A deaf signer wants to talk with hearing people who don't sign. The product is a sensor glove for the left hand. It follows the fingers and the movement of the hand, and sends the readings to a laptop, which speaks the word. The laptop and its software exist.

Each glove is made to order for one customer, who is measured first, and about ten are made a year. The maker is a small workshop for sewn wearables. Two people do the work by hand, and there is no money for moulds.

The glove is worn indoors through a working day, over a warm and sometimes damp hand. It must not hold the signer back, and the fingertips must stay bare for touch and for a phone. The wearer rests the wrist on tables and brushes past door frames. Sweat makes washing by hand necessary, with the main electronics and the battery off. No seam or solder joint may be undone for that.

| Need | Target or limit |
|---|---|
| First customer | hand girth 200 mm, wrist girth 170 mm |
| First and second finger bones, index to little | 43/25, 47/29, 44/27, 35/20 mm |
| Free movement | knuckles 90°, middle joints 100°, wrist 65° each way |
| Finger reading | straight, half bent and curled, on all five digits |
| Index finger | knuckle angle also known by itself |
| Hand reading | turning and tilting of the wrist |
| Mass | at most 100 g |
| Running time | 8 h on one charge |
| Link | the laptop's own Bluetooth, at 5 m |
| Charging | 5 V USB supply, off the hand |
| Reach up the arm | at most 80 mm behind the wrist joint |
| Wrist resting on a table | 50 N |
| Snag on anything that stands off the arm | 10 N |

The designer's answer:

**What the hand asks for**

The wearer moves every joint, so nothing here needs a motor, a brake or a stop. The glove has to follow. From a flat hand to a fist, a knuckle and a middle joint turn 190° together. At about 9.5 mm from the joints' centres, the back of the finger grows by 3.3 × 9.5 = 31 mm. Cloth can stretch that far. Sensors and wires can't, so they must slide or carry slack.

**Sensing the bend**

A linked frame with an encoder at each joint would read the angles directly. Two joints on each of five digits make ten encoders. At 3 g each that is 30 g before any links, out of 100 g, and the links would fill the gaps between the fingers. An accelerometer on every bone is lighter, but it puts four wires across each joint. The chip I use also has only two bus addresses.

I choose one resistive flex strip per digit, 6.4 mm wide and 0.5 mm thick, reading the summed bend of both joints. The finger strips are 90 mm long and the thumb's is 65 mm. A strip goes from about 25 kΩ flat to 100 kΩ at a right angle. With a 47 kΩ divider, the 10-bit converter moves by 1023 × (47/72 − 47/147) = 341 counts, nearly 4 per degree.

The index also gets a small accelerometer board on its first bone. A six-axis sensor in the stack on the cuff reads how the forearm turns and tilts. The difference between the two is the bend of the wrist and the index knuckle together, so the knuckle stands apart only while the wrist is straight.

**Letting the strips slide**

A strip held at both ends would have to stretch by those 31 mm. Held at its tip, it would drag its soldered pins to and fro. So each strip is anchored at the pins, on the back of the hand, by tape glued round it and sewn to the knit. Its tip slides in a channel between knit and net, closed by zigzag rows 12 mm apart. Tape loops on the first bone leave it 0.4 mm of play in width.

The price is coverage. On a flat hand the index strip ends 59 mm past the knuckle. A 90° knuckle draws it back 1.57 × 10.5 = 16 mm, to about the centre of the middle joint. In a fist the middle joint draws it back further, so it reads only a small part of that joint.

**Cloth for ten customers**

Knitting a special glove would need a machine set up for each hand. I buy a seamless stretch glove that grips the hand, then cut off and hem its fingertips. Black stretch net goes over the back in seven lapped panels, each stretched on a form, set with steam and trimmed. Both cloths are 0.5 mm thick. Ribbed elastic keepers hold the strips down on the fingers' middle bones.

**A cuff that carries the electronics**

Boards sewn straight to a stretch glove would shift with every bend. A separate cuff gives them firm ground: 2 mm of foam between two 0.5 mm knit facings, cut flat by laser and rolled to an oval cone 60 mm long. Its inner girth at the front is about 187 mm, which takes the 170 mm wrist with knit, net and wires. Hook and loop tape 38 mm wide grips over 26 mm.

**Stack or single board**

Laid side by side, the carrier (40 × 50 mm), controller (25.4 × 39.4 mm) and radio (47 × 16.5 mm) cover about 3,780 mm². From the cuff's front edge, 9 mm behind the wrist joint, to the 80 mm limit there are 71 mm. That makes a plate 53 mm wide, whose edges would hang some 9 mm off the curved wrist. I stack them on 2.54 mm headers instead. The boards are FR4. The stack leans back about 15°, which takes its upper boards away from a hand that is bent back. The radio projects 41 mm beyond the carrier, with its antenna at the free end, clear of the other boards.

A nylon saddle holds the carrier by four M2 screws. Its plate, 2 mm thick and 36 to 41 mm wide, is laminated into the cuff in place of foam and spreads the load. Its arms are 6 mm wide, and the longest stands 20.7 mm free of the foot. With the table's 50 N on one screw, it would see 50 × 20.7 / 18.5 = 56 MPa at the others' depth of 4.3 mm, more than sintered PA12 bears. It is 7 mm deep instead and sees 50 × 20.7 / 49 = 21 MPa, about half of what the material bears. The others stand at most 12 mm free and see 50 × 12 / 18.5 = 32 MPa.

**Power under the wrist**

The electronics draw about 60 mA, so 8 h takes 480 mAh. A 400 mAh cell would stop after 6.7 h. An 800 mAh protected pouch gives 13 h and leaves room for ageing. In the stack it would add more than 8 mm of height, so it sits on the palm side in a hard PA12 case.

That puts it under a resting wrist. Taken as a beam across the 31 mm opening, the 2 mm lid sees 50 × 31 / 8 = 194 N·mm on a section of 26 mm³, or 7 MPa. Both case parts and the saddle are laser-sintered, which needs no mould and allows undersides hollowed to the cuff.

**Wires that open and close**

The wires are 0.8 mm outside and lie in waves between knit and net, caught to the knit at each wave. They are tied ahead of two slits in the cuff, so pull never reaches a plug. The five strips share one supply wire through a splice, which leaves six wires for one keyed plug. The finger board's four go to another, and the cell has a third. The cell's leads run round the cuff in a knit tunnel. Its floor is the flat cuff, 8 mm wide, and the knit over it measures 2.8 + 8 + 2.8 = 13.6 mm across. The plug, 5.8 × 4.5 mm, needs 5.8 + 2 × √(1.1² + 4.5²) = 15.1 mm, so the knit stretches by 11% when the plug is drawn out for washing.

**Building and servicing it**

1. Solder, sleeve and anchor the strips; lay the wires on the knit.
2. Cover them with net and sew the zigzag.
3. Fit the finger board on its foam pad.
4. Laminate the cuff round the saddle; add stud, tapes, lead tunnel and cell case, then put in the cell, draw its leads through the tunnel and screw on its lid.
5. Draw the wires through the slits, sew the cuff on, and crimp the plugs.
6. Plug the stack together on the bench, so that the cuff never takes that force, then screw it down.
7. Plug in the wires and then the cell, pair the radio, and calibrate with a flat hand and a fist.

For washing, three plugs and six screws free the stack and the cell.

**Check against the brief**

- Fit: met on paper at the wrist, where the cuff's 187 mm takes 170 mm and the layers between, and on the fingers, which are drawn to the brief's bone lengths. Whether the size 8 knit grips the 200 mm hand is to be tried on, and a size 7 taken if it slips. The next customer needs new forms, a new cuff pattern, and a saddle and cell case hollowed to match.
- Free movement: to be tested. I estimate 33 mm of slack for the thumb's wires against 31 mm needed, the tightest of all. The stack's front edge must also be tried against a hand bent fully back, with the hood and the hand's sensor that this list asks for.
- Finger reading: to be tested. The full fist is the weak case, worst on the thumb. Flat, its strip ends 44 mm past the knuckle, and a 55° knuckle draws it back about 0.96 × 15.5 = 15 mm, short of the end joint at 34 mm. If the three positions can't be told apart there or on the index, the outer joint needs a sensor of its own.
- Index knuckle and wrist: missed in part. The forearm's turning is read, but the bends of the wrist and the index knuckle reach the sensors as one sum. A second six-axis sensor on the back of the hand has to part them, and a third must replace the finger board's accelerometer, since gravity shows no bend about an upright axis. Their bus addresses must be worked out, and their drift tried.
- Bare fingertips: met. On the back, 9 mm (thumb) to 27 mm (index) stay bare. On the palm side a slanted edge would leave only about 4 to 5 mm on the ring and little fingers, so there knit and net are cut square to the finger. That bares 94.5 − 79.5 = 15 mm and 75 − 62.5 = 12.5 mm.
- Mass: to be weighed again. The model's pieces come to about 86 g and its wires and thread to some 4 g, and the hood and added sensor that this list asks for may use more than the 10 g left.
- Running time: met, 800 / 60 = 13 h with a new cell.
- Bluetooth at 5 m: to be tested on the body.
- Charging: met on paper, from 5 V USB at 200 mA, so at least 4 h. The Micro USB socket sits at the carrier's rear edge. The charger belongs beside it but is not drawn.
- Reach up the arm: met, 70 mm.
- 50 N on the wrist: palm down, the lid holds by calculation, and comfort over the case is to be tested. On the little finger's side it is missed, since the radio's tip stands some 20 mm outside the cuff there and meets the table first. Palm up it is missed too, since the table then meets the stack, whose upper boards stand on thin pins. The radio has to lie along the controller instead, under a PA12 hood that takes the load past the pins to the saddle. The saddle's arms are already sized for these 50 N as a single load; the shorter ones, at 32 MPa, must still be worked out for daily resting, and deepened if they fall short. The model below has none of the changes that this list still asks for, and all of them hold up its release.
- 10 N snag: missed at the radio. Its tip is 45 mm from six 0.64 mm pins, and 2 N already gives 2 × 45 / 0.26 = 346 MPa, enough to bend them. The wrist sensor's board, which reaches 15 mm out from four such pins, is overloaded at 10 N too. I did this for a clear antenna and a board that unplugs for a change, but the hood must end it, and the range under it be tested. Left untied round the cuff, the cell's leads would let a snag pull on their plug, so the knit tunnel covers them there. Their drop from the case and their rise to the socket are still bare. The hood must cover the rise, and a cover for the drop has to be worked out.
- Washing and sweat: to be tested, since the strips, the finger board and the hand's new sensor stay in the glove. Both boards must first be sealed against water and salt, which the model doesn't show.

Two weak spots lie outside the targets. Finger spread is not sensed, so signs that differ only in spread look alike. The stack stands about 40 mm off the cuff at its front and won't go under a tight sleeve. Both stay open until the customer has been asked about them.

design.py (build123d, millimetres) builds the pieces and their assembly, and ends with product, the parts list, where each made piece names the folder of its shop programs. Its other words: bodies: what moves as one, the first standing still; joins: how the copies of a body hold; joints: a tree, each at 0 in the pose drawn; cables: drawn only; order: each copy with the way it comes from, and how far; show: about six seconds of the product at work; stands: false if it is held, hung or bolted down; mounted: what a wall, door or bench holds; slings: cloth or cord fast to two bodies; bends: pressed aside as the other moves; yearly: how many are made in a year; spec: the ratings, loads, sizes and flows of such a product; drives: what moves each axis. Part 1 of 3:

FILE: design.py
"""Sign-language sensor glove, left hand, worn palm up with the fingers curled."""
import functools
import math

from build123d import *

# ---- The hand. Places count from the wrist: x toward the thumb, -y toward the fingers, z out of the palm
WRIST = Pos(0, 0, 94.4)
FINGERS = ("Little", "Ring", "Middle", "Index")
DIGITS = (*FINGERS, "Thumb")
KNUCKLE = {"Little": (-36, -68, 7), "Ring": (-21, -77, 0), "Middle": (-1, -81, -3), "Index": (20, -79, 3), "Thumb": (53, -48, 14)}
AIM = {"Little": (-38, 27), "Ring": (-20, 21), "Middle": (-10, 17), "Index": (12, -6), "Thumb": (50, -48)}  # fan and twist of the plane that each bends in
BONES = {"Little": (35, 20, 20), "Ring": (44, 27, 23.5), "Middle": (47, 29, 25.5), "Index": (43, 25, 21), "Thumb": (34, 22)}
BENT = {"Little": (42, 27, 7), "Ring": (44, 20, 8), "Middle": (32, 28, 7), "Index": (32, 1, 4), "Thumb": (15, 34)}  # joint angles as worn
SPREAD = {"Little": -14, "Ring": -6, "Middle": -2, "Index": 10}  # as worn, from the closed hand
TIP_R = {"Little": 6.7, "Ring": 7.6, "Middle": 7.8, "Index": 7.5, "Thumb": 8.5}
THUMB_ROOT = (19, -16, 8)  # the thumb's saddle joint, which the glove doesn't sense, is drawn fixed
FINGER_RANGE, THUMB_RANGE, SPREAD_RANGE = (90, 100, 80), (55, 60), 20
ROLL_RANGE, SUPINE, BEND_RANGE, TILT_RANGE = 80, 10, 65, (-20, 30)  # as worn the forearm is SUPINE short of its end
JOINT_R = 5.5  # the hand form's finger joints
THUMB_JOINT_R, THUMB_WIDE, NAIL_W, NAIL_L, NAIL_OUT, NAIL_HIGH = 7, 1.25, 1.35, 12, 2, 0.3
ARM_R, ARM_STUB, WRIST_R, WRIST_AHEAD, SKIN, PALM_PLAY = 35, 12, 15, 9, 0.05, 0.2

# ---- The glove: a bought red knit glove, a size under the hand so that it grips, and black net sewn over its back
CLOTH, PLAY = 0.5, 0.05
CHANNEL = 0.9  # room under the net for strips and wires
NET = CLOTH + PLAY  # the fingers' net lies this far off the skin; the back's net laps over it, and the wrist's over that
LAP, TOP = 2 * NET, 3 * NET
# Inside of each sleeve: distance from the knuckle, half width, half depth
SLEEVE = {
    "Little": ((0, 7.8, 9.5), (18, 8.0, 8.8), (35, 7.9, 7.9), (55, 7.3, 7.1)),
    "Ring": ((0, 8.6, 10.5), (22, 8.6, 9.4), (44, 8.5, 8.6), (71, 8.7, 8.0)),
    "Middle": ((0, 8.8, 11.0), (24, 9.2, 9.8), (47, 9.2, 9.0), (76, 8.6, 8.2)),
    "Index": ((0, 9.2, 10.5), (22, 10.4, 9.8), (43, 9.6, 8.9), (68, 8.3, 8.0)),
    "Thumb": ((-46, 11, 11), (-26, 19, 17.5), (-6, 17.5, 16), (14, 13.5, 12), (34, 12.4, 10.2)),
}
FULL, KNEE = 2.25, 9  # how square a sleeve's section is; it rounds each joint over this length to each side
OPENING = {"Little": 64, "Ring": 81, "Middle": 79, "Index": 62, "Thumb": 47}  # from the knuckle to the net's raw edge
KNIT_SHORT = 1.5  # the knit ends this much sooner on the back of the finger
# These are cut square to the finger, which bares its palm side too: digit, and how far short of the opening
SQUARE_HEMS = {f"{digit} {cloth}": (digit, short) for digit in ("Little", "Ring") for cloth, short in (("tip sleeve", KNIT_SHORT), ("net", 0))}
HEM_SPARE, HEM_CUT = 5, 40  # cloth left on by the other trim planes, and the size of the block that takes it off
# Side seams: how far past the finger's middle the net reaches at the knuckle and at the opening, and their twist
SEAM = {"Little": (4, 3, 28), "Ring": (1, -4, -12), "Middle": (1, -3.5, -18), "Index": (3, 1, -12), "Thumb": (-2, 0, -31)}
# The knit glove is one seamless piece; it is drawn in zones that each bend at one joint
# The net is a wrist, a back and five fingers, which lap and are sewn through both layers
KNIT = Rot(X=-35)  # the knit's zones meet square to -y of this frame
KNIT_WRIST, KNIT_KNUCKLES, KNIT_THUMB, THUMB_RISE = -10, -64, 41, 18
KNIT_ROOT = {"Little": 26, "Ring": 33, "Middle": 35, "Index": 42}  # from the knuckle to where a finger's two zones meet
KNIT_END = 48  # the knit runs this far into the cuff, under all wires, and its hem is sewn to the lining
BACK = Rot(Z=-14) * Rot(X=6) * Rot(Y=4)  # the frame of the hand's net
BACK_END, BACK_WRIST, BACK_FRONT, BACK_THUMB, BACK_SEAM, WRIST_LAP = 13, -22, -92, 62, 12, 8
THUMB_NET_ROOT, THUMB_NET_W = -18, 23
# The hand's sections: y, lean, x0, x1, z0, z1, height of the widest line, fullness of back and palm, hollow of the palm
HAND = (
    (-4, 16, -33, 29, -21, 29, 6, 1.9, 2.4, 0),
    (-16, 8, -38, 33, -21, 33, 9, 1.9, 3.0, 2),
    (-29, 5, -41, 36, -21, 34, 12, 1.8, 3.2, 3),
    (-42, 9, -42, 36, -21, 30, 12, 1.8, 3.0, 7),
    (-56, 20, -43, 32, -18, 21, 8, 1.9, 2.8, 7),
)
THUMB_SIDE = 0.5  # the back is this much fuller toward the thumb
WRIST_ROWS = ((50, False), (36, True), (20, True), (4, True))  # inside the cuff: distance from its front edge, and whether net and wires lie between
KNUCKLE_ROW = len(WRIST_ROWS) + len(HAND)
ROUND, STRIDE = 64, 1.5  # points round a section of the hand, and the step along it
WEB_KNIT, WEB_NET = 28, 44  # the cloth leaves each finger this many degrees short of its neighbour

# ---- Flex strips and stitching
STRIP_W, STRIP_T, STRIP_LOW, CROWN = 6.4, 0.5, 0.05, 0.4
STRIP_L = {"Little": 90, "Ring": 90, "Middle": 90, "Index": 90, "Thumb": 65}  # over all; the stock strips sense over 76 and 51
# Each strip runs straight, and is anchored at its pins on the back of the hand. Its tip slides in the channel: in a flat hand it stops 1 short of the closed end
STRIP_SHORT = {"Little": 15, "Ring": 15, "Middle": 14.5, "Index": 9.5, "Thumb": 13.5}  # from the tip to the opening, as worn
PIN_D, PIN_L, SHRINK_D, SHRINK_L = 0.4, 4, 0.9, 6  # a strip's pins and the heat-shrink tube on each
KEEPER_L, KEEPER_W, KEEPER_T, KEEPER_RIBS = 13, 9, 0.4, 5
GUIDE_L, GUIDE_AT, GUIDE_W, GUIDE_HIGH, GUIDE_T, TACK_D = 3, (-8, 4), 7.1, 0.7, 0.15, 0.2  # tape loops about the first bone's middle, which the tip never draws back to
ANCHOR_L, ANCHOR_W, ANCHOR_T, TAIL_CROWN = 8, 9.4, 0.2, 0.05  # tape that is glued round the strip's tail and sewn down by its wings
KEEPER_AT = {"Little": 43, "Ring": 48, "Middle": 55, "Index": 51}
CHANNEL_TWIST = {"Little": (-4, -6), "Ring": (12, 4), "Middle": (16, -12), "Index": (10, -4), "Thumb": (-14, -14)}  # at knuckle and opening
CHANNEL_W, CHANNEL_SHORT = 12, 2
STITCH_W, STITCH_STEP, THREAD_D = 1.3, 1.8, 0.9
# How far behind the knuckle each channel's two rows of zigzag run, before they turn to the next finger
ROW_BACK = {"Little": (12, 16), "Ring": (6, 6), "Middle": (3, 3), "Index": (7, 22)}
TURN_BACK = {"Ring": 0.15, "Middle": 0.35, "Index": 0.35}  # the turn to each finger swings this many sections further toward the wrist
THREAD_COLOUR, KEEPER_COLOUR = "#6fb4d8", "#4c5e58"

# ---- Wires. Their ways under the net go by section and column
WIRE_D, LEAD_D = 0.8, 1.4
# Slack waves, all ahead of the cuff: where each lane begins and ends, and how far its waves swing toward the little finger
LANES = {"Little": ((6.2, 24.7), (3.45, 22.2), 8), "Ring": ((7.35, 28.9), (3.4, 27.4), 7.5), "Middle": ((7.4, 33), (3.35, 31.3), 7.5), "Index": ((6.7, 36.9), (3.45, 35.6), 11.5),
         "Thumb": ((5, 43.9), (3.25, 44.8), -16.5), "Bus": ((7.3, 42.8), (3.4, 41.3), 13.5)}
BEND_R = 3 * WIRE_D
BUS_OFF, BUS_TIE = 10, 20  # the finger board's wires lie this far from the channel's middle, outside its zigzag, and are tied down this far from the knuckle
THUMB_WAY = ((2.8, 51), (2.2, 50), (1.5, 47.5), (0.95, 45), (0.9, 41), (1.3, 35), (1.85, 33.3))  # under the cuff the thumb's wires go round behind the finger board's slit
SLIT_ROW = 2.45  # the strips' wires have gathered by this section
WIRE_DEEP, TIE_AHEAD = 5, 3.5  # the wires lie this far under the cuff's face, and are tied this far ahead of their slit
# The strips' five common wires are soldered together under a heat-shrink tube, between knit and net: angle and distance from the cuff's front
SPLICE_AT, SPLICE_DEEP, SPLICE_W, SPLICE_T, SPLICE_L, SPLICE_WALL = (-38, 17), 4.6, 3.4, 2, 6, 0.2
# From each slit to its plug, on the stack: the middle of the group, and the way that its wires lie side by side
STRIP_BENDS = (((19.6, -12, -13.7), (-1, 0, 0)), ((17.9, -15, -7.6), (-0.9, 0.3, -0.3)), ((13, -18, -4), (-0.3, 0.9, -0.3)), ((6, -18.5, -2.6), (0.2, 1, 0)), ((1.5, -16, -2), (1.1, 0.6, 0)))
BUS_BENDS = (((-22.5, 12, -12.5), (-0.6, 0.8, 0)), ((-25, 8, -7.5), (-0.3, 1, 0)), ((-25.5, 5.5, -3.8), (0, 1.3, 0)))
STRIP_COLOURS = ("#f4f4f4", "#f4f4f4", "#6f7fd0", "#f4f4f4", "#6f7fd0", "#f4f4f4")
BUS_COLOURS = ("#4fc08a", "#6a5ab8", "#5a9ad8", "#e8c840")
LEAD_WAY = ((98, 56.5, 1.5), (90, 55, 0.8), (80, 54.5, 0.8), (66, 54.5, 0.8), (50, 57, 3))  # round the cuff: angle, distance from the front, height
TUNNEL, TUNNEL_AT, TUNNEL_HEM, TUNNEL_HIGH = (64, 92), (47.5, 59.5), 1.5, 2.8  # knit over the leads, which lets their plug through: angles, distances from the front, hem, room

# ---- The cuff: an oval cone of foam rubber, faced with knit
WRIST_TILT, WRIST_BEND, CUFF_ROLL = 12, 26, -20  # as worn: the hand turned toward the thumb and bent back, the forearm rolled
CUFF = Pos(-1.5, 9, -2) * Rot(Z=-WRIST_TILT) * Rot(X=-WRIST_BEND) * Rot(Y=CUFF_ROLL)
CUFF_A, CUFF_B, CUFF_L, CUFF_FLARE = 35, 30.5, 60, 1.19  # outer half axes at the front, length, size at the rear over that
FOAM_T, FACING_T = 2, 0.5  # faced on both sides
CUFF_T = FOAM_T + 2 * FACING_T
# Angles round the cuff count from the back of the wrist toward the thumb
CUFF_ENDS = (-135, 222)
SLITS = {"strips": (-31, 26, 7.5, 2.5, 0), "finger board": (41, 32, 5, 2.5, 45)}  # angle, distance from the front, length, width, slant
NICK = (19, 5, 9, 1, 9)  # a short cut in the facing, through which the foam shows; sizes as for a slit
PLATE_NOTCH, FOOT_NOTCH = (-22, 33, 13), (-12, 20, 31)  # open to the rear, in the foam for the saddle's plate and in the facing for its foot: two angles, distance from the front
PLATE_END, NOTCH_PLAY = 57, 0.5
STUD_AT, STUD_D, STUD_HIGH, STUD_SHANK, STUD_HOLE, STUD_BACK = (-74, 22), 5, 1.2, 2.5, 2.6, 0.4
TAPE_W, TAPE_T = 38, 1  # hook and loop
LOOP_TAPE, HOOK_TAPE = (180, 220), (183, 252)
CELL_W, CELL_L, CELL_T, CELL_BOARD, CELL_BOARD_T = 30, 37, 8, 4, 6.4  # 803035 pouch cell
CELL_AT, CELL_PLAY, CELL_SWELL, LEAD_ROOM = (136, 19), 0.5, 0.8, 2
CASE_WALL, CASE_FLANGE, CASE_EYE, LID_T = 1.2, 4, 1.5, 2  # a hard case, hollowed to sit on the cuff, keeps bending and knocks off the cell
CASE_W, CASE_L, CASE_H = CELL_W + 2 * (CELL_PLAY + CASE_WALL), CELL_L + CELL_PLAY + LEAD_ROOM + 2 * CASE_WALL, CELL_T + CELL_SWELL
CELL_PAD = (20, 24, 1)  # foam tape in the lid, squeezed to CELL_SWELL
SCREW_D, SCREW_L, SCREW_HOLE, HEAD_D, HEAD_H = 2, 5, 2.2, 4, 1.6  # ISO 7045 M2x5
INSERT_D, INSERT_L, INSERT_HOLE, BOSS_D, LEAD_IN = 3, 4, 5.5, 6, 0.3

# ---- The boards. On the stack x runs toward the little finger, y toward the elbow, z away from the arm
PCB, BOARD_R = 1.6, 0.5
PITCH, PIN, PIN_HOLE, TAIL = 2.54, 0.64, 1.0, 3  # 0.1 inch headers
SOCKET_H, SOCKET_W, SOCKET_LEAD, SOCKET_LEG, BAR, MATE = 8.5, 2.5, 0.3, (0.25, 0.6), 2.54, 6
STACK = Pos(18.5, 14, -53.5) * Rot(Z=-25.5) * Rot(X=-1.5) * Rot(Y=152)
CARRIER_W, CARRIER_L = 40, 50
CONTROLLER_W, CONTROLLER_L, CONTROLLER_AT = 25.4, 39.4, (-1, -4.5)
DECK = PCB + SOCKET_H + BAR  # underside of the plugged-in boards
# The controller's header rows: middle and number of pins
ROWS = ((4.5 * PITCH, 0, 15), (-4.5 * PITCH, 0, 15), (3.5 * PITCH, -5.5 * PITCH, 4), (-3.5 * PITCH, -5.5 * PITCH, 4))
RADIO_L, RADIO_W, RADIO_ROW, RADIO_EDGE = 47, 16.5, (15.5, -15.5, 6), 1.7
MODULE_L, MODULE_W, MODULE_T, SHIELD_L, SHIELD_H = 25.8, 13.4, 0.8, 20.5, 1.6  # RN-42
SENSOR_L, SENSOR_W, SENSOR_ROW, SENSOR_EDGE, SENSOR_GAP = 17, 12, (5.5, -5.5 * PITCH, 4), 1.6, 3
WIRE_HOLE = 0.8
JACK_AT, JACK_W, JACK_L, JACK_H, JACK_WALL, JACK_PITCH = (-16.5, 21), 5.9, 7.6, 4.8, 0.6, 2  # JST PH, side entry
PLUG_IN, PLUG_OUT, TIGHT = 4.5, 2.35, 0.02  # contacts and plugs press by TIGHT
USB_AT, USB_W, USB_L, USB_H, USB_WALL = (-1.5, 22.5), 7.5, 5, 2.5, 0.3  # Micro USB, its mouth at the carrier's rear edge
# The glove's wires end in two JST ZH plugs under the carrier. Each socket: place, turn and number of pins
HARNESS = {"Strip": ((0.5, -6), 0, 6), "Bus": ((-17.2, 4.75), -90, 4)}
ZH_PITCH, ZH_END, ZH_L, ZH_H, ZH_WALL, ZH_REAR, ZH_IN, ZH_OUT, ZH_HOLE = 1.5, 1.5, 6, 3.7, 0.45, 1.3, 3.5, 1.5, 0.7
SPARE_AT, SPARE_SIZE, SPARE_OFF = (6, 4), (5.9, 4.5, 6), -0.55  # the controller's spare JST PH socket, top entry
SWITCH_AT, SWITCH_SIZE, SWITCH_LEVER, SWITCH_TRAVEL, SWITCH_PITCH = (14.5, 20.5), (8.5, 3.7, 3.5), (2, 1.5, 2), 2, 2.5
# The saddle: a plate laminated into the cuff, a foot, and arms to four screws through the carrier
FOOT_AT, FOOT_W, FOOT_L, FOOT_R, SADDLE_GAP, SADDLE_DEEP, LONG_ARM_DEEP = (4, 14), 18, 14, 3, 2.2, 6.5, 9.2  # the last arm is the longest, and deeper
SADDLE_ARMS = (((4, 13), (17, 13)), ((4, 13), (-17, 13)), ((10, 10), (17, -3.5)), ((0, 10), (-17, -8)))  # from the foot to each screw; they fit one way only
CARRIER_SCREWS = [screw for _, screw in SADDLE_ARMS]
FINGER_SEAT = Pos(-0.5, -31.5, -13.6) * Rot(Y=190) * Rot(X=10)  # on the index's first bone
FINGER_TURN = 165
PAD_AT, PAD_W, PAD_L, PAD_R, PAD_STOCK, PAD_HOLLOW = 2, 14, 11, 3, 8, 13  # a foam wedge under the finger board, sewn down along both rows of zigzag
FINGER_BOARD_L, FINGER_BOARD_W, SEW_HOLE = 20, 16, 2
FINGER_PADS = [(8.4, (k - 2.5) * PITCH) for k in range(6)]
SEW_HOLES = [(-7.6, 5.6), (-7.6, -5.6)]
LOOP_R, LOOP_AT = 2.9, (-2.1, 0, -0.7)  # the thread through the first eye

UP, DOWN = (Align.CENTER, Align.CENTER, Align.MIN), (Align.CENTER, Align.CENTER, Align.MAX)


# ---- Shapes that the pieces share
def sin(degrees):
    return math.sin(math.radians(degrees))


def cos(degrees):
    return math.cos(math.radians(degrees))


def steps(first, last, count):
    return [first + (last - first) * k / count for k in range(count + 1)]


def seen(frame, point):
    """A point of the frame, in the coordinates that the frame stands in."""
    return Vector(point).transform(matrix(frame))


@functools.cache
def matrix(frame):
    return Matrix(frame.wrapped.Transformation())


def way(frame, direction):
    return seen(frame, direction) - frame.position


def through(values, t):
    """The smooth curve through the values; t counts them."""
    k = min(max(int(t), 0), len(values) - 2)
    b, c, t = values[k], values[k + 1], t - k
    a = values[k - 1] if k else b * 2 - c
    d = values[k + 2] if k + 2 < len(values) else c * 2 - b
    return b + ((c - a) + ((a * 2 - b * 5 + c * 4 - d) + (d - a + (b - c) * 3) * t) * t) * (t / 2)


def oval(angle, a, b, full):
    """Radius of a full oval, a to the side and b to the back."""
    return (abs(sin(angle) / a) ** full + abs(cos(angle) / b) ** full) ** (-1 / full)


def lift(angle):
    """The net stands off the back and closes on the sides."""
    t = min(max(cos(angle) / 0.65, 0), 1)
    return CHANNEL * t * t * (3 - 2 * t)


def outline(ring):
    """A closed line through a ring of points, in quarters that meet at a slight corner, which keeps a loft from twisting."""
    quarter, ring = len(ring) // 4, [ring[-1], *ring, *ring[:2]]
    slope = lambda k, ahead: (ring[k + 1] - ring[k]) * ahead + (ring[k] - ring[k - 1]) * (1 - ahead)
    return Wire([Edge.make_spline(ring[k:k + quarter + 1], [slope(k, 0.51), slope(k + quarter, 0.49)], parameters=list(range(quarter + 1)), scale=False)
                 for k in range(1, 4 * quarter, quarter)])


def skin(rings, frame, ruled=False):
    """The solid through rings of points, in the frame's own coordinates."""
    back = frame.inverse()
    return Solid.make_loft([outline([seen(back, p) for p in ring]) for ring in rings], ruled)


def layer(rows):
    """The face between two curves through points."""
    under, over = (Edge.make_spline(row, parameters=list(range(len(row)))) for row in rows)
    return Face(Wire([under, Edge.make_line(under @ 1, over @ 1), over, Edge.make_line(over @ 0, under @ 0)]))


@functools.cache
def joints(digit):
    """A frame at each joint and at the tip: x is the joint's axis, -y the next bone, -z its back."""
    frame, out = Pos(KNUCKLE[digit]) * Rot(Z=AIM[digit][0]) * Rot(Y=AIM[digit][1]), []
    for length, angle in zip(BONES[digit], BENT[digit]):
        out.append(frame * Rot(X=-angle))
        frame = out[-1] * Pos(0, -length, 0)
    return [*out, frame]


@functools.cache
def station(digit, s):
    """Middle, direction, side and back of a sleeve, and its half width and depth, at s from the knuckle."""
    runs = [way(frame, (0, -1, 0)) for frame in joints(digit)[:-1]]
    corners = [sum(BONES[digit][:k]) for k in range(1, len(runs))]
    knee = KNEE
    if digit == "Thumb":
        runs, corners, knee = [(Vector(KNUCKLE[digit]) - Vector(THUMB_ROOT)).normalized(), *runs], [0, *corners], 1.5 * KNEE
    middle, along = Vector(KNUCKLE[digit]) + runs[0] * s, runs[0]
    for corner, before, after in zip(corners, runs, runs[1:]):
        t = min(max((s - corner + knee) / (2 * knee), 0), 1)
        middle += (after - before) * (t * t * knee + max(s - corner - knee, 0))
        along += (after - before) * t
    along = along.normalized()
    back = along.cross(way(joints(digit)[0], (-1, 0, 0))).normalized()
    rows = SLEEVE[digit]
    k = max([0] + [k for k, row in enumerate(rows[:-1]) if row[0] <= s])
    t = k + min(max((s - rows[k][0]) / (rows[k + 1][0] - rows[k][0]), 0), 1)
    return middle, along, along.cross(back), back, through([row[1] for row in rows], t), through([row[2] for row in rows], t)


def on_sleeve(digit, s, angle, gap, net=False):
    """A point gap off the skin; the angle counts from the back toward the thumb's side."""
    middle, _, side, back, a, b = station(digit, s)
    return middle + (side * sin(angle) + back * cos(angle)) * (oval(angle, a, b, FULL) + gap + net * lift(angle))


def sleeve_rings(digit, gap, net=False):
    first, last = SLEEVE[digit][0][0] if digit == "Thumb" else -14, OPENING[digit] + 20
    return [[on_sleeve(digit, s, angle, gap, net) for angle in range(-180, 180, 15)] for s in steps(first, last, round((last - first) / 6))]


def crossing(digit, angle, y, gap=0, net=False):
    """How far from the knuckle a line along the sleeve meets the knit's plane y."""
    s, square = 0, way(KNIT, (0, 1, 0))
    for _ in range(4):
        s -= (on_sleeve(digit, s, angle, gap, net).dot(square) - y) / station(digit, s)[1].dot(square)
    return s


@functools.cache
def knuckle_columns(net):
    """Finger and angle of each point round the four knuckles, from the palm's middle by the little finger; None in a web."""
    def facing(digit, other):
        middle, _, side, back, _, _ = station(digit, crossing(digit, 90, KNIT_KNUCKLES))
        to = station(other, crossing(other, 90, KNIT_KNUCKLES))[0] - middle
        return math.degrees(math.atan2(to.dot(side), to.dot(back)))

    little, ring, middle, index = FINGERS
    short = WEB_NET if net else WEB_KNIT
    arcs = ((ring, facing(ring, middle) - 360, facing(ring, little), 5), (little, facing(little, ring) - 360, facing(little, ring), 16),
            (ring, facing(ring, little), facing(ring, middle), 5), (middle, facing(middle, ring), facing(middle, index), 5),
            (index, facing(index, middle), facing(index, middle) + 360, 16), (middle, facing(middle, index), facing(middle, ring) + 360, 5))
    return [spot for digit, a, b, count in arcs for spot in (None, *((digit, angle) for angle in steps(a + short, b - short, count)))]


def knuckle_ring(y, gap, net):
    """The section round all four fingers, with the webs between them."""
    square = way(KNIT, (0, 1, 0))
    ring = [spot and on_sleeve(spot[0], crossing(*spot, y, gap, net), spot[1], gap, net) for spot in knuckle_columns(net)]
    for k in [k for k, point in enumerate(ring) if point is None]:
        inward = (ring[k + 1] - ring[k - 1]).cross(square)
        ring[k] = (ring[k - 1] + ring[k + 1]) / 2 + inward * 0.22
    return [point - square * (point.dot(square) - y) for point in ring]


def evenly(line, count):
    """Count points at even steps along a line of points, and its last one."""
    run = [0]
    for a, b in zip(line, line[1:]):
        run.append(run[-1] + (b - a).length)
    out, k = [], 0
    for s in steps(0, run[-1], count):
        while k < len(line) - 2 and run[k + 1] < s:
            k += 1
        out.append(line[k] + (line[k + 1] - line[k]) * ((s - run[k]) / (run[k + 1] - run[k])))
    return out


@functools.cache
def hand_outline(row):
    """Points and outward directions round one of the hand's sections, in its own plane."""
    _, _, x0, x1, z0, z1, mid, back, palm, hollow = row
    line = []
    for angle in range(-180, 181):
        r = oval(angle, (x1 - x0) / 2, mid - z0, back + THUMB_SIDE * (angle > 0)) if cos(angle) > 0 else oval(angle, (x1 - x0) / 2, z1 - mid, palm)
        dip = hollow * math.exp(-(r * sin(angle) / 17) ** 2) * max(-cos(angle), 0)
        line.append(Vector((x0 + x1) / 2 + r * sin(angle), 0, mid - r * cos(angle) - dip))
    ring = evenly(line, ROUND)[:-1]
    return [(p, (ring[k - 1] - ring[(k + 1) % ROUND]).cross(Vector(0, 1, 0)).normalized()) for k, p in enumerate(ring)]


def on_cuff(angle, y, out=0):
    """A point out beyond the cuff's face, y from its front edge, in the cuff's frame; the angle is that of the face."""
    size = (1 + (CUFF_FLARE - 1) * y / CUFF_L) / math.hypot(CUFF_A * sin(angle), CUFF_B * cos(angle))
    return Vector((CUFF_A ** 2 * size + out) * sin(angle), y, -(CUFF_B ** 2 * size + out) * cos(angle))


@functools.cache
def hand_rings(gap, net=False):
    """Sections of the glove from inside the cuff to past the knuckles, gap off the skin."""
    inside = -CUFF_T - PLAY - CLOTH  # the net just touches the cuff, and behind the wires the knit does
    turn = [CUFF_ROLL - 180 + 360 * k / ROUND for k in range(ROUND)]
    rings = [[seen(CUFF, on_cuff(angle, y, inside - room * (TOP + lift(angle)) + gap + net * lift(angle))) for angle in turn] for y, room in WRIST_ROWS]
    for row in HAND:
        frame = Pos(0, row[0], 0) * Rot(X=-row[1])
        rings.append([seen(frame, p + out * (gap + net * lift(math.degrees(math.acos(-out.Z))))) for p, out in hand_outline(row)])
    rings += [knuckle_ring(KNIT_KNUCKLES - ahead, gap, net) for ahead in (0, 10, 20, 30)]
    return rings


def on_hand(row, column, gap, net=False):
    """A point of the glove's hand, by section and by column round it."""
    first = max(int(row) - 1, 0)
    return through([through([*ring, ring[0]], column) for ring in hand_rings(gap, net)[first:first + 4]], row - first)


def closer(rings, first, last):
    """Sections at half steps, since a loft through few of them bulges."""
    return [[through(column, t) for column in zip(*rings)] for t in steps(first, last, round(2 * (last - first)))]


def hand_form(frame, gap, net=False, last=KNUCKLE_ROW + 1):
    """Hand and thumb as one solid, gap off the skin."""
    return skin(closer(hand_rings(gap, net), 0, last), frame) + skin(sleeve_rings("Thumb", gap, net), frame)


def level(frame, point):
    return seen(frame.inverse(), point)


def sleeve_form(digit):
    return lambda frame, gap, net: skin(sleeve_rings(digit, gap, net), frame)


def cell_frame():
    """Under the cell's front end: y along the cuff, z outward."""
    angle, y = CELL_AT
    along, side = on_cuff(angle, y + 1) - on_cuff(angle, y), Vector(-cos(angle), 0, -sin(angle))
    return CUFF * Plane(on_cuff(angle, y, CASE_WALL), x_dir=side, z_dir=side.cross(along)).location


def cuff_form(frame, out):
    return skin([[seen(CUFF, on_cuff(angle, y, out)) for angle in range(-45, 315, 10)] for y in (-10, CUFF_L + 10)], frame)


@functools.cache
def panels():
    """Each piece of cloth: its frame, the form that it is stretched on, its distance from the skin, whether it is net,
    and its trim planes, x0, x1, y0, y1, z0, z1 in its frame."""
    far, out = 90, {}
    out["Wrist knit"] = (KNIT, hand_form, 0, False, (-far, far, KNIT_WRIST, far, -far, far))
    out["Palm knit"] = (KNIT, hand_form, 0, False, (-far, KNIT_THUMB, KNIT_KNUCKLES, KNIT_WRIST, -far, far))
    out["Back net"] = (BACK * Rot(Y=180), functools.partial(hand_form, last=KNUCKLE_ROW + 3), LAP, True, (-BACK_THUMB, far, BACK_FRONT, BACK_WRIST, -BACK_SEAM, far))
    out["Wrist net"] = (BACK * Rot(Y=180), hand_form, TOP, True, (-BACK_THUMB, far, BACK_WRIST - WRIST_LAP, BACK_END, -BACK_SEAM, far))
    for digit in DIGITS:
        thumb, opening = digit == "Thumb", OPENING[digit]
        knit = Pos(KNUCKLE[digit]) * (Rot(X=-THUMB_RISE) if thumb else KNIT)
        knit_end = level(knit, on_sleeve(digit, opening - KNIT_SHORT, 0, CLOTH)).Y
        root = THUMB_NET_ROOT if thumb else 0
        a, b = (station(digit, s)[0] - station(digit, s)[3] * depth for s, depth in zip((root, opening), SEAM[digit]))
        _, _, side, back, _, _ = station(digit, opening / 2)
        across = (a - b).cross(back * cos(SEAM[digit][2]) + side * sin(SEAM[digit][2]))
        net = Plane(a, x_dir=across, z_dir=across.cross(a - b)).location
        net_end = level(net, on_sleeve(digit, opening, 0, NET + CLOTH, True)).Y
        if f"{digit} net" in SQUARE_HEMS:
            knit_end, net_end = knit_end - HEM_SPARE, net_end - HEM_SPARE
        if thumb:
            out["Thumb sleeve"] = (knit, hand_form, 0, False, (KNIT_THUMB - KNUCKLE[digit][0], far, knit_end, far, -far, far))
            out["Thumb net"] = (net, hand_form, NET, True, (-THUMB_NET_W, THUMB_NET_W, net_end, 0, 0, far))
            continue
        edge = [level(net, on_sleeve(digit, crossing(digit, angle, KNIT_KNUCKLES, NET), angle, NET, True)) for angle in range(0, 360, 15)]
        start, half = KNIT_KNUCKLES - level(KNIT, KNUCKLE[digit]).Y, level(knit, station(digit, KNIT_ROOT[digit])[0]).Y
        out[f"{digit} root sleeve"] = (knit, sleeve_form(digit), 0, False, (-far, far, half, start, -far, far))
        out[f"{digit} tip sleeve"] = (knit, sleeve_form(digit), 0, False, (-far, far, knit_end, half, -far, far))
        out[f"{digit} net"] = (net, sleeve_form(digit), NET, True, (-far, far, net_end, min(p.Y for p in edge if p.Z > -1) - CLOTH, 0, far))
    return out


def panel(name):
    """One thickness of cloth on its form, between its trim planes."""
    frame, form, gap, net, (x0, x1, y0, y1, z0, z1) = panels()[name]
    outside, inside = form(frame, gap + CLOTH, net), form(frame, gap, net)
    with BuildPart() as cloth:
        add(outside)
        with Locations((x0, y0, z0)):
            Box(x1 - x0, y1 - y0, z1 - z0, align=Align.MIN, mode=Mode.INTERSECT)
        if name == "Wrist knit":
            with Locations(frame.inverse() * CUFF * Pos(0, KNIT_END, 0)):
                Box(2 * CUFF_L, CUFF_L, 2 * CUFF_L, align=(Align.CENTER, Align.MIN, Align.CENTER), mode=Mode.SUBTRACT)
        if name in SQUARE_HEMS:
            digit, short = SQUARE_HEMS[name]
            middle, along, side, _, _, _ = station(digit, OPENING[digit] - short)
            with Locations(frame.inverse() * Plane(middle, x_dir=side, z_dir=along).location):
                Box(HEM_CUT, HEM_CUT, HEM_CUT, align=UP, mode=Mode.SUBTRACT)
        add(inside, mode=Mode.SUBTRACT)
    return cloth.solids().sort_by(SortBy.VOLUME)[-1]


# ---- The glove
def make_wrist_knit():
    return panel("Wrist knit")


def make_palm_knit():
    return panel("Palm knit")


def make_wrist_net():
    return panel("Wrist net")


def make_back_net():
    return panel("Back net")


def make_little_root_sleeve():
    return panel("Little root sleeve")


def make_little_tip_sleeve():
    return panel("Little tip sleeve")


def make_little_net():
    return panel("Little net")


def make_ring_root_sleeve():
    return panel("Ring root sleeve")


def make_ring_tip_sleeve():
    return panel("Ring tip sleeve")


def make_ring_net():
    return panel("Ring net")


def make_middle_root_sleeve():
    return panel("Middle root sleeve")


def make_middle_tip_sleeve():
    return panel("Middle tip sleeve")


def make_middle_net():
    return panel("Middle net")


def make_index_root_sleeve():
    return panel("Index root sleeve")


def make_index_tip_sleeve():
    return panel("Index tip sleeve")


def make_index_net():
    return panel("Index net")


def make_thumb_sleeve():
    return panel("Thumb sleeve")


def make_thumb_net():
    return panel("Thumb net")


# ---- The flex strips. Each is one bought part, drawn as the length over the knuckle and the length over the middle joint
def twist(digit, s):
    first, last = CHANNEL_TWIST[digit]
    return first + (last - first) * max(s, 0) / OPENING[digit]


def spot(place):
    """A point and the outward direction there, from a function of the distance off the skin."""
    return place(0), (place(1) - place(0)).normalized()


def slopes(row, column):
    """A point of the knit on the hand, how it moves with section and column, and the outward direction."""
    here = on_hand(row, column, CLOTH)
    ahead, aside = (on_hand(row + 0.01, column, CLOTH) - here) * 100, (on_hand(row, column + 0.01, CLOTH) - here) * 100
    return here, ahead, aside, aside.cross(ahead).normalized()


def moved(row, column, step):
    """Section and column that a step along the knit leads to."""
    goal = on_hand(row, column, CLOTH) + step
    for _ in range(2):
        here, ahead, aside, out = slopes(row, column)
        area = aside.cross(ahead).length
        row, column = row + aside.cross(goal - here).dot(out) / area, column + (goal - here).cross(ahead).dot(out) / area
    return row, column


def straight_on(row, column, heading, length):
    """The way that a flat tape takes over the hand, with no bend in its own plane: section, column, heading and outward direction at each STRIDE."""
    line = []
    for _ in range(math.ceil(length / STRIDE) + 1):
        out = slopes(row, column)[3]
        heading = (heading - out * heading.dot(out)).normalized()
        line.append((row, column, heading, out))
        row, column = moved(row, column, heading * STRIDE)
    return line


@functools.cache
def behind_knuckle(digit):
    """A finger's channel, run straight on over the back of the hand."""
    angle = twist(digit, 0)
    start = crossing(digit, angle, KNIT_KNUCKLES)
    (a, column), (b, _) = [(c[1], k) for k, c in enumerate(knuckle_columns(False)) if c and c[0] == digit and abs(c[1]) < 100][:2]
    (point, out), column = spot(lambda out: on_sleeve(digit, start, angle, CLOTH + out)), column + (angle - a) / (b - a)
    across = out.cross(point - on_sleeve(digit, start + 1, twist(digit, start + 1), CLOTH))
    return straight_on(KNUCKLE_ROW, column, across.cross(slopes(KNUCKLE_ROW, column)[3]), STRIP_L[digit] * 0.6)


def beside(digit, length, off):
    """Section and column so far behind a knuckle, and off the channel's middle toward the thumb."""
    row, column, heading, out = behind_knuckle(digit)[round(length / STRIDE)]
    for _ in range(3):
        row, column = moved(row, column, out.cross(heading) * (off / 3))
    return row, column


def round_finger(digit, s, off):
    """The angle round a sleeve that lies so far off the channel's middle, on the net."""
    return twist(digit, s) + math.degrees(off / (station(digit, s)[5] + NET + CHANNEL + CLOTH))


@functools.cache
def channel(digit):
    """The floor of a finger's channel, from the strip's tip toward the wrist: point, outward direction and crown."""
    tip = OPENING[digit] - STRIP_SHORT[digit]
    start = -40 if digit == "Thumb" else crossing(digit, twist(digit, 0), KNIT_KNUCKLES)
    crown = lambda s: TAIL_CROWN + (CROWN / 2 - TAIL_CROWN) * min(max((s + 15) / 15, 0), 1) if digit == "Thumb" else CROWN
    line = [(*spot(lambda out: on_sleeve(digit, s, twist(digit, s), CLOTH + PLAY + out)), crown(s)) for s in steps(tip, start, round((tip - start) / STRIDE))]
    if digit != "Thumb":
        for k, (row, column, _, out) in enumerate(behind_knuckle(digit)[1:]):
            line.append((on_hand(row, column, CLOTH) + out * PLAY, out, TAIL_CROWN + (CROWN - TAIL_CROWN) * max(1 - k / 8, 0)))
    return line


def along_channel(digit, length):
    """A plane across the channel, so far from the strip's tip (x across, y outward), and the crown there. The anchored tail is flat."""
    if length > (middle := STRIP_L[digit] - ANCHOR_L / 2) - ANCHOR_L / 2 - PLAY and length != middle:
        return along_channel(digit, middle)[0].offset(length - middle), TAIL_CROWN
    line = channel(digit)
    for k, (a, b) in enumerate(zip(line, line[1:])):
        run = (b[0] - a[0]).length
        if length <= run:
            break
        length -= run
    point, out, crown = (u + (v - u) * (length / run) for u, v in zip(a, b))
    along = line[min(k + 2, len(line) - 1)][0] - line[max(k - 1, 0)][0]
    return Plane(point, x_dir=out.cross(along), z_dir=along), crown


def crowned(plane, width, low, high, crown):
    drop = crown * (width / STRIP_W) ** 2
    with BuildSketch(plane) as section:
        with BuildLine():
            under = ThreePointArc((-width / 2, low - drop), (0, low), (width / 2, low - drop))
            over = ThreePointArc((width / 2, high - drop), (0, high), (-width / 2, high - drop))
            Line(under @ 1, over @ 0)
            Line(over @ 1, under @ 0)
        make_face()
    return section.sketch.face()


def ribbon(digit, first, last):
    """A length of strip along the channel, crowned to lie on the finger."""
    stations = [along_channel(digit, length) for length in steps(first, last, round((last - first) / 3))]
    sections = [crowned(plane, STRIP_W, STRIP_LOW, STRIP_LOW + STRIP_T, crown) for plane, crown in stations]
    with BuildPart() as film:
        loft(sections)
    return film.part


def strip_split(digit):
    return 0 if digit == "Thumb" else OPENING[digit] - STRIP_SHORT[digit] - BONES[digit][0] / 2


def strip_pins(digit):
    """The places of a strip's two pins, z toward the wrist."""
    plane, crown = along_channel(digit, STRIP_L[digit])
    return [plane.location * Pos(side * PITCH / 2, STRIP_LOW + STRIP_T / 2 - crown / 6, 0) for side in (-1, 1)]


def strip_root(digit):
    band, pins = ribbon(digit, strip_split(digit), STRIP_L[digit]), strip_pins(digit)
    with BuildPart() as strip:
        add(band)
        with Locations(*pins):
            Cylinder(PIN_D / 2, PIN_L, align=UP)
    return strip.part


def strip_tip(digit):
    return ribbon(digit, 0, strip_split(digit))


def guides(digit):
    """A strip's loops on the first bone."""
    middle = OPENING[digit] - STRIP_SHORT[digit] - BONES[digit][0] / 2
    return [along_channel(digit, middle - ahead)[0].location for ahead in GUIDE_AT[:1 if digit == "Thumb" else 2]]


def anchor(digit):
    return along_channel(digit, STRIP_L[digit] - ANCHOR_L / 2)[0].location


def make_strip_anchor():
    tape = crowned(Plane.XY, STRIP_W + 2 * ANCHOR_T, STRIP_LOW - ANCHOR_T, STRIP_LOW + STRIP_T + ANCHOR_T, TAIL_CROWN)
    wings = crowned(Plane.XY, ANCHOR_W, -ANCHOR_T / 2, 1.5 * ANCHOR_T, TAIL_CROWN)
    tail = crowned(Plane.XY, STRIP_W, STRIP_LOW, STRIP_LOW + STRIP_T, TAIL_CROWN)
    with BuildPart() as patch:
        extrude(tape, amount=ANCHOR_L / 2, both=True)
        extrude(wings, amount=ANCHOR_L / 2, both=True)
        extrude(tail, amount=ANCHOR_L / 2, both=True, mode=Mode.SUBTRACT)
    return patch.part


def make_strip_guide():
    tape = crowned(Plane.XY, GUIDE_W, -GUIDE_T, GUIDE_HIGH + GUIDE_T, CROWN)
    room = crowned(Plane.XY, GUIDE_W - 2 * GUIDE_T, 0, GUIDE_HIGH, CROWN)
    with BuildPart() as loop:
        extrude(tape, amount=GUIDE_L / 2, both=True)
        extrude(room, amount=GUIDE_L / 2, both=True, mode=Mode.SUBTRACT)
    return loop.part


def keeper_floor(digit):
    return NET - 0.3 if digit == "Little" else NET + CLOTH


def keeper(digit):
    sections = []
    for s in steps(KEEPER_AT[digit] - KEEPER_L / 2, KEEPER_AT[digit] + KEEPER_L / 2, 4):
        across = steps(-KEEPER_W / 2, KEEPER_W / 2, 2 * KEEPER_RIBS)
        at = lambda off, out: on_sleeve(digit, s, round_finger(digit, s, off), keeper_floor(digit) + out, True)
        ribs = [at(off, KEEPER_T * (1.25 if k % 2 else 0.5)) for k, off in enumerate(across)]
        under = Edge.make_spline([at(off, 0) for off in across[::-2]], parameters=list(range(KEEPER_RIBS + 1)))
        edge = [under @ 1, *ribs, under @ 0]
        sections.append(Face(Wire([under, *(Edge.make_line(a, b) for a, b in zip(edge, edge[1:]))])))
    with BuildPart() as tape:
        loft(sections)
    return tape.part


def make_little_strip_root():
    return strip_root("Little")


def make_little_strip_tip():
    return strip_tip("Little")


def make_ring_strip_root():
    return strip_root("Ring")


def make_ring_strip_tip():
    return strip_tip("Ring")


def make_middle_strip_root():
    return strip_root("Middle")


def make_middle_strip_tip():
    return strip_tip("Middle")


def make_index_strip_root():
    return strip_root("Index")


def make_index_strip_tip():
    return strip_tip("Index")


def make_thumb_strip():
    return strip_root("Thumb")


def make_little_keeper():
    return keeper("Little")


def make_ring_keeper():
    return keeper("Ring")


def make_middle_keeper():
    return keeper("Middle")


def make_index_keeper():
    return keeper("Index")


def make_pin_sleeve():
    with BuildPart() as tube:
        Cylinder(SHRINK_D / 2, SHRINK_L, align=UP)
        Cylinder(PIN_D / 2, SHRINK_L, align=UP, mode=Mode.SUBTRACT)
    return tube.part


def make_splice_sleeve():
    with BuildPart() as tube:
        with BuildSketch(Plane.XZ):
            SlotOverall(SPLICE_W, SPLICE_T)
            SlotOverall(SPLICE_W - 2 * SPLICE_WALL, SPLICE_T - 2 * SPLICE_WALL, mode=Mode.SUBTRACT)
        extrude(amount=SPLICE_L / 2, both=True)
    return tube.part


# ---- The cuff and what is on it
def cuff_plane(angle, y):
    """On the cuff's face: x round it, z outward."""
    side = Vector(cos(angle), 0, sin(angle))
    return Plane(on_cuff(angle, y), x_dir=side, z_dir=(on_cuff(angle, y + 1) - on_cuff(angle, y)).cross(side))


def band(ends, y0, y1, inside, thickness):
    """A layer on the cuff between two angles; inside gives how far out it lies at an angle."""
    angles = steps(*ends, round((ends[1] - ends[0]) / 5))
    sections = [layer([[on_cuff(a, y, inside(a) + out) for a in angles] for out in (0, thickness)]) for y in (y0, y1)]
    with BuildPart() as wrap:
        loft(sections, ruled=True)
    return wrap.part


def cuff_layer(inside, thickness, notch=None, cuts=()):
    wrap = band(CUFF_ENDS, 0, CUFF_L, lambda angle: inside, thickness)
    gap = notch and band(notch[:2], notch[2], CUFF_L + 1, lambda angle: inside - 1, thickness + 2)
    with BuildPart() as cuff:
        add(wrap)
        if notch:
            add(gap, mode=Mode.SUBTRACT)
        for angle, y, length, width, slant in (*SLITS.values(), *cuts):
            with BuildSketch(cuff_plane(angle, y)):
                SlotOverall(length, width, rotation=slant)
            extrude(amount=2 * CUFF_T, both=True, mode=Mode.SUBTRACT)
        with BuildSketch(cuff_plane(*STUD_AT)):
            Circle(STUD_HOLE / 2)
        extrude(amount=2 * CUFF_T, both=True, mode=Mode.SUBTRACT)
    return cuff.part


def make_cuff_lining():
    return cuff_layer(-CUFF_T, FACING_T)


def make_cuff_foam():
    return cuff_layer(-FACING_T - FOAM_T, FOAM_T, PLATE_NOTCH)


def make_cuff_facing():
    return cuff_layer(-FACING_T, FACING_T, FOOT_NOTCH, [NICK])


def make_loop_tape():
    return band(LOOP_TAPE, (CUFF_L - TAPE_W) / 2, (CUFF_L + TAPE_W) / 2, lambda angle: 0, TAPE_T)


def make_hook_tape():
    """Sewn to one end of the cuff, it crosses the gap and steps up onto the loops."""
    def step(angle):
        t = min(max((angle - LOOP_TAPE[1]) / 12, 0), 1)
        return TAPE_T * (1 - t * t * (3 - 2 * t))

    return band(HOOK_TAPE, (CUFF_L - TAPE_W) / 2, (CUFF_L + TAPE_W) / 2, step, TAPE_T)


def make_lead_tunnel():
    """Knit over the cell's leads, hemmed down on both sides of them."""
    (first, last), (y0, y1) = TUNNEL, TUNNEL_AT
    cloth = band(TUNNEL, y0, y1, lambda angle: 0, TUNNEL_HIGH + CLOTH)
    rooms = ((y0 - 1, y0 + TUNNEL_HEM, CLOTH), (y0 + TUNNEL_HEM + CLOTH, y1 - TUNNEL_HEM - CLOTH, -1), (y1 - TUNNEL_HEM, y1 + 1, CLOTH))
    cuts = [band((first - 1, last + 1), a, b, lambda angle: low, TUNNEL_HIGH + 1) for a, b, low in rooms]
    with BuildPart() as tunnel:
        add(cloth)
        for cut in cuts:
            add(cut, mode=Mode.SUBTRACT)
    return tunnel.part


def make_stud():
    with BuildPart() as stud:
        Cylinder(STUD_D / 2, STUD_HIGH, align=UP)
        fillet(stud.edges().sort_by(Axis.Z)[-1], 0.8 * STUD_HIGH)
        Cylinder(STUD_SHANK / 2, CUFF_T, align=DOWN)
        with Locations((0, 0, -CUFF_T)):
            Cylinder(STUD_D / 2, STUD_BACK, align=DOWN)
    return stud.part


def make_cell():
    with BuildPart() as cell:
        with Locations((0, (CELL_L - CELL_BOARD) / 2, 0)):
            Box(CELL_W, CELL_L - CELL_BOARD, CELL_T, align=UP)
        fillet(cell.edges(), 0.3 * CELL_T)
    return cell.part


def make_cell_board():
    with BuildPart() as tape:
        with Locations((0, CELL_L - CELL_BOARD / 2, CELL_T / 2)):
            Box(CELL_W - 3, CELL_BOARD, CELL_BOARD_T)
        fillet(tape.edges().filter_by(Axis.X), 0.5)
    return tape.part


CASE_MIDDLE = (CELL_L + LEAD_ROOM - CELL_PLAY) / 2
LID_SCREWS = [(side * (CASE_W / 2 + BOSS_D / 2 - CASE_WALL), CASE_MIDDLE) for side in (-1, 1)]
CASE_EYES = [(side * (CASE_W + CASE_FLANGE) / 2, CASE_MIDDLE + k * CASE_L / 4) for side in (-1, 1) for k in (-1.5, -0.5, 0.5, 1.5)]
LEAD_EXIT = (CASE_W / 2, CELL_L + LEAD_ROOM / 2 - 0.2, CASE_H - LEAD_D)


def case_outline():
    with BuildSketch() as plan:
        with Locations((0, CASE_MIDDLE)):
            RectangleRounded(CASE_W, CASE_L, CASE_WALL + CELL_PLAY)
            SlotCenterToCenter(2 * LID_SCREWS[1][0], BOSS_D)
    return plan.sketch


def insert_holes(places, z):
    """Holes for heat-set inserts, with a lead-in, to be cut from a face at z."""
    with BuildPart() as holes:
        with Locations(*[(*place, z) for place in places]):
            Cylinder(INSERT_D / 2, INSERT_HOLE, align=DOWN)
            Cone(INSERT_D / 2, INSERT_D / 2 + LEAD_IN, LEAD_IN, align=DOWN)
    return holes.part


def make_cell_case():
    plan, holes = case_outline(), insert_holes(LID_SCREWS, CASE_H)
    cuff, over = cuff_form(cell_frame(), 0), cuff_form(cell_frame(), CASE_WALL + PLAY)
    with BuildPart() as case:
        with BuildSketch():
            with Locations((0, CASE_MIDDLE)):
                RectangleRounded(CASE_W + 2 * CASE_FLANGE, CASE_L - 2 * CASE_WALL, CASE_FLANGE / 2)
            with Locations(*CASE_EYES):
                Circle(CASE_EYE / 2, mode=Mode.SUBTRACT)
        extrude(amount=-2 * CASE_H)
        add(over, mode=Mode.INTERSECT)
        extrude(plan, amount=CASE_H, both=True)
        add(cuff, mode=Mode.SUBTRACT)
        with BuildSketch():
            for width, length in ((CASE_W - 2 * CASE_WALL, CELL_L + 2 * CELL_PLAY), (0.7 * CASE_W, CASE_L - 2 * CASE_WALL)):  # the cell's room, and the leads' beside a shoulder
                with Locations((CASE_W / 2 - CASE_WALL, -CELL_PLAY)):
                    RectangleRounded(width, length, CELL_PLAY, align=(Align.MAX, Align.MIN))
        extrude(amount=CASE_H, mode=Mode.SUBTRACT)
        with Locations(LEAD_EXIT):
            Box(4 * CASE_WALL, LEAD_D, 2 * LEAD_D, mode=Mode.SUBTRACT)  # the lid shuts both leads in here
        add(holes, mode=Mode.SUBTRACT)
    return case.part


def make_cell_lid():
    plan = case_outline()
    with BuildPart() as lid:
        extrude(plan, amount=LID_T)
        chamfer(lid.faces().sort_by(Axis.Z)[-1].edges(), 2 * LEAD_IN)
        with Locations(*LID_SCREWS):
            Cylinder(SCREW_HOLE / 2 + 0.1, LID_T, align=UP, mode=Mode.SUBTRACT)
    return lid.part


def make_cell_pad():
    with BuildPart() as tape:
        Box(*CELL_PAD, align=DOWN)
    return tape.part


def make_stack_saddle():
    (first, last, front), turn = PLATE_NOTCH, math.degrees(NOTCH_PLAY / CUFF_A)
    plate = STACK.inverse() * CUFF * band((first + turn, last - turn), front + NOTCH_PLAY, PLATE_END, lambda angle: -FACING_T - FOAM_T, FOAM_T)
    wrist, holes = cuff_form(STACK, -CUFF_T / 2), insert_holes(CARRIER_SCREWS, 0)
    with BuildPart() as saddle:
        with BuildSketch(Plane.XY.offset(-SADDLE_GAP)):  # the pins' tails stand in this gap
            with Locations(FOOT_AT):
                RectangleRounded(FOOT_W, FOOT_L, FOOT_R)
        extrude(amount=-FOOT_W)
        add(wrist, mode=Mode.SUBTRACT)
        add(plate)
        for arms, deep in ((SADDLE_ARMS[:-1], SADDLE_DEEP), (SADDLE_ARMS[-1:], LONG_ARM_DEEP)):
            with BuildSketch(Plane.XY.offset(-SADDLE_GAP)):
                for root, screw in arms:
                    SlotCenterPoint((Vector(root) + Vector(screw)) / 2, screw, BOSS_D)
            extrude(amount=SADDLE_GAP - deep)
        with Locations(*CARRIER_SCREWS):
            Cylinder(BOSS_D / 2, SADDLE_GAP, align=DOWN)
        add(holes, mode=Mode.SUBTRACT)
    return saddle.part


def make_insert():
    with BuildPart() as insert:
        Cylinder(INSERT_D / 2, INSERT_L, align=DOWN)
        Cylinder(SCREW_D / 2, INSERT_L, align=DOWN, mode=Mode.SUBTRACT)
    return insert.part


def make_screw():
    with BuildPart() as screw:
        Cylinder(HEAD_D / 2, HEAD_H, align=UP)
        fillet(screw.edges().sort_by(Axis.Z)[-1], HEAD_H / 2)
        with BuildSketch(Plane.XY.offset(HEAD_H)):
            for turn in (0, 90):
                Rectangle(SCREW_D, SCREW_D / 4, rotation=turn)
        extrude(amount=-0.6 * HEAD_H, mode=Mode.SUBTRACT)
        Cylinder(SCREW_D / 2, SCREW_L, align=DOWN)
    return screw.part


FINGER_BOARD = joints("Index")[0] * FINGER_SEAT * Rot(Z=FINGER_TURN)
PAD = joints("Index")[0] * FINGER_SEAT * Pos(0, PAD_AT, 0) * Rot(Y=180)


def pad_hollow():
    """In the pad's frame: z along the finger, through the middle of the pad's hollow, and x toward the pad."""
    s = -(FINGER_SEAT.position.Y + PAD_AT)
    rear, front = (level(PAD, on_sleeve("Index", s + ahead, 0, NET + CLOTH - PAD_HOLLOW, True)) for ahead in (-PAD_L / 2, PAD_L / 2))
    return Plane((rear + front) / 2, x_dir=way(PAD.inverse(), station("Index", s)[3]), z_dir=front - rear)


def make_finger_pad():
    with BuildPart() as pad:
        with BuildSketch():
            RectangleRounded(PAD_W, PAD_L, PAD_R)
        extrude(amount=PAD_STOCK)
        with Locations(pad_hollow().location):
            Cylinder(PAD_HOLLOW, 3 * PAD_L, rotation=(0, 0, 180), mode=Mode.SUBTRACT)
    return pad.part


# ---- The boards, bare, and the connectors between them
def pins_of(x, y, count):
    return [(x, y + (k - (count - 1) / 2) * PITCH) for k in range(count)]


def carrier_rows():
    return [(x + CONTROLLER_AT[0], y + CONTROLLER_AT[1], count) for x, y, count in ROWS] + [RADIO_ROW]


JACK_PINS = [(side * JACK_PITCH / 2, 1.35 - JACK_L / 2) for side in (1, -1)]
SWITCH_PINS = [(k * SWITCH_PITCH, 0) for k in (-1, 0, 1)]


def harness(kind):
    """A socket under the carrier: y out of its mouth, z away from the board."""
    at, turn, _ = HARNESS[kind]
    return Pos(at) * Rot(Z=turn) * Rot(X=180)

def harness_pins(kind):
    count = HARNESS[kind][2]
    return [(((count - 1) / 2 - k) * ZH_PITCH, ZH_REAR - ZH_L / 2) for k in range(count)]


def harness_holes(kind):
    return [tuple(seen(harness(kind), pin))[:2] for pin in harness_pins(kind)]


def board(length, width, holes):
    with BuildPart() as plate:
        with BuildSketch():
            RectangleRounded(length, width, BOARD_R)
            for diameter, places in holes:
                with Locations(*places):
                    Circle(diameter / 2, mode=Mode.SUBTRACT)
        extrude(amount=PCB)
    return plate.part


def make_carrier_board():
    return board(CARRIER_W, CARRIER_L, [(PIN_HOLE, [pin for row in carrier_rows() for pin in pins_of(*row)]), (SCREW_HOLE, CARRIER_SCREWS),
                                        (ZH_HOLE, [hole for kind in HARNESS for hole in harness_holes(kind)]),
                                        (WIRE_HOLE, [(JACK_AT[0] + x, JACK_AT[1] + y) for x, y in JACK_PINS]), (PIN_HOLE, [(SWITCH_AT[0] + x, SWITCH_AT[1] + y) for x, y in SWITCH_PINS])])


def make_controller_board():
    return board(CONTROLLER_W, CONTROLLER_L, [(PIN_HOLE, [pin for row in (*ROWS, SENSOR_ROW) for pin in pins_of(*row)]),
                                              (WIRE_HOLE, [(SPARE_AT[0] + side * JACK_PITCH / 2, SPARE_AT[1]) for side in (-1, 1)])])


def make_radio_board():
    return board(RADIO_L, RADIO_W, [(PIN_HOLE, pins_of(RADIO_L / 2 - RADIO_EDGE, 0, RADIO_ROW[2]))])


def make_wrist_sensor_board():
    return board(SENSOR_L, SENSOR_W, [(PIN_HOLE, pins_of(SENSOR_EDGE - SENSOR_L / 2, 0, SENSOR_ROW[2]))])


def make_finger_sensor_board():
    return board(FINGER_BOARD_L, FINGER_BOARD_W, [(PIN_HOLE, FINGER_PADS), (SEW_HOLE, SEW_HOLES)])


def make_thread_loop():
    with BuildPart() as loop:
        Torus(LOOP_R, THREAD_D / 2, rotation=(90, 0, 0))
    return loop.part


def make_radio_module():
    with BuildPart() as module:
        Box(MODULE_L, MODULE_W, MODULE_T, align=UP)
    return module.part


def make_radio_shield():
    with BuildPart() as shield:
        with Locations(((MODULE_L - SHIELD_L) / 2, 0, MODULE_T)):
            Box(SHIELD_L, MODULE_W - 1, SHIELD_H, align=UP)
        fillet(shield.edges().group_by(Axis.Z)[-1], 0.3)
    return shield.part


def socket(count):
    with BuildPart() as strip:
        Box(SOCKET_W, count * PITCH, SOCKET_H, align=UP)
        for side, depth, taper in ((PIN - TIGHT, MATE + 0.5, 0), (PIN + 2 * SOCKET_LEAD + 0.1, SOCKET_LEAD, 45)):  # the springs, closed on the pin, and their lead-in
            with BuildSketch(Plane.XY.offset(SOCKET_H)):
                with Locations(*pins_of(0, 0, count)):
                    Rectangle(side, side)
            extrude(amount=-depth, taper=taper, mode=Mode.SUBTRACT)
        with Locations(*pins_of(0, 0, count)):
            Box(SOCKET_LEG[0], SOCKET_LEG[1] - TIGHT, TAIL / 2, align=UP, mode=Mode.SUBTRACT)
    return strip.part


def socket_tails(count):
    with BuildPart() as tails:
        with Locations(*[(x, y, -TAIL) for x, y in pins_of(0, 0, count)]):
            Box(*SOCKET_LEG, 1.5 * TAIL, align=UP)
    return tails.part


def header(count, high=BAR):
    with BuildPart() as bar:
        with BuildSketch():
            Rectangle(BAR, count * PITCH)
            with Locations(*[pin for side in (-1, 1) for pin in pins_of(side * BAR / 2, 0, count - 1)]):
                Rectangle(PITCH / 4, PITCH / 4, rotation=45, mode=Mode.SUBTRACT)  # where the strip snaps
            with Locations(*pins_of(0, 0, count)):
                Rectangle(PIN, PIN, mode=Mode.SUBTRACT)
        extrude(amount=high)
    return bar.part


def header_pins(count, high=BAR + MATE):
    with BuildPart() as pins:
        with Locations(*[(x, y, -TAIL) for x, y in pins_of(0, 0, count)]):
            Box(PIN, PIN, TAIL + high, align=UP)
    return pins.part


def make_long_socket():
    return socket(ROWS[0][2])


def make_long_socket_tails():
    return socket_tails(ROWS[0][2])


def make_long_header():
    return header(ROWS[0][2])


def make_long_header_pins():
    return header_pins(ROWS[0][2])


def make_short_socket():
    return socket(ROWS[2][2])


def make_short_socket_tails():
    return socket_tails(ROWS[2][2])


def make_short_header():
    return header(ROWS[2][2])


def make_short_header_pins():
    return header_pins(ROWS[2][2])


def make_radio_socket():
    return socket(RADIO_ROW[2])


def make_radio_socket_tails():
    return socket_tails(RADIO_ROW[2])


def make_radio_header():
    return header(RADIO_ROW[2])


def make_radio_header_pins():
    return header_pins(RADIO_ROW[2])


def make_sensor_spacer():
    return header(SENSOR_ROW[2], SENSOR_GAP)


def make_sensor_spacer_pins():
    return header_pins(SENSOR_ROW[2], SENSOR_GAP + TAIL)


def make_cell_socket():
    with BuildPart() as jack:
        Box(JACK_W, JACK_L, JACK_H, align=UP)
        with Locations((0, JACK_L / 2, JACK_H / 2)):
            Box(JACK_W - 2 * JACK_WALL, 2 * PLUG_IN, JACK_H - 2 * JACK_WALL, mode=Mode.SUBTRACT)
        with Locations(*JACK_PINS):
            Box(0.5, 0.5, TAIL, align=DOWN)
    return jack.part
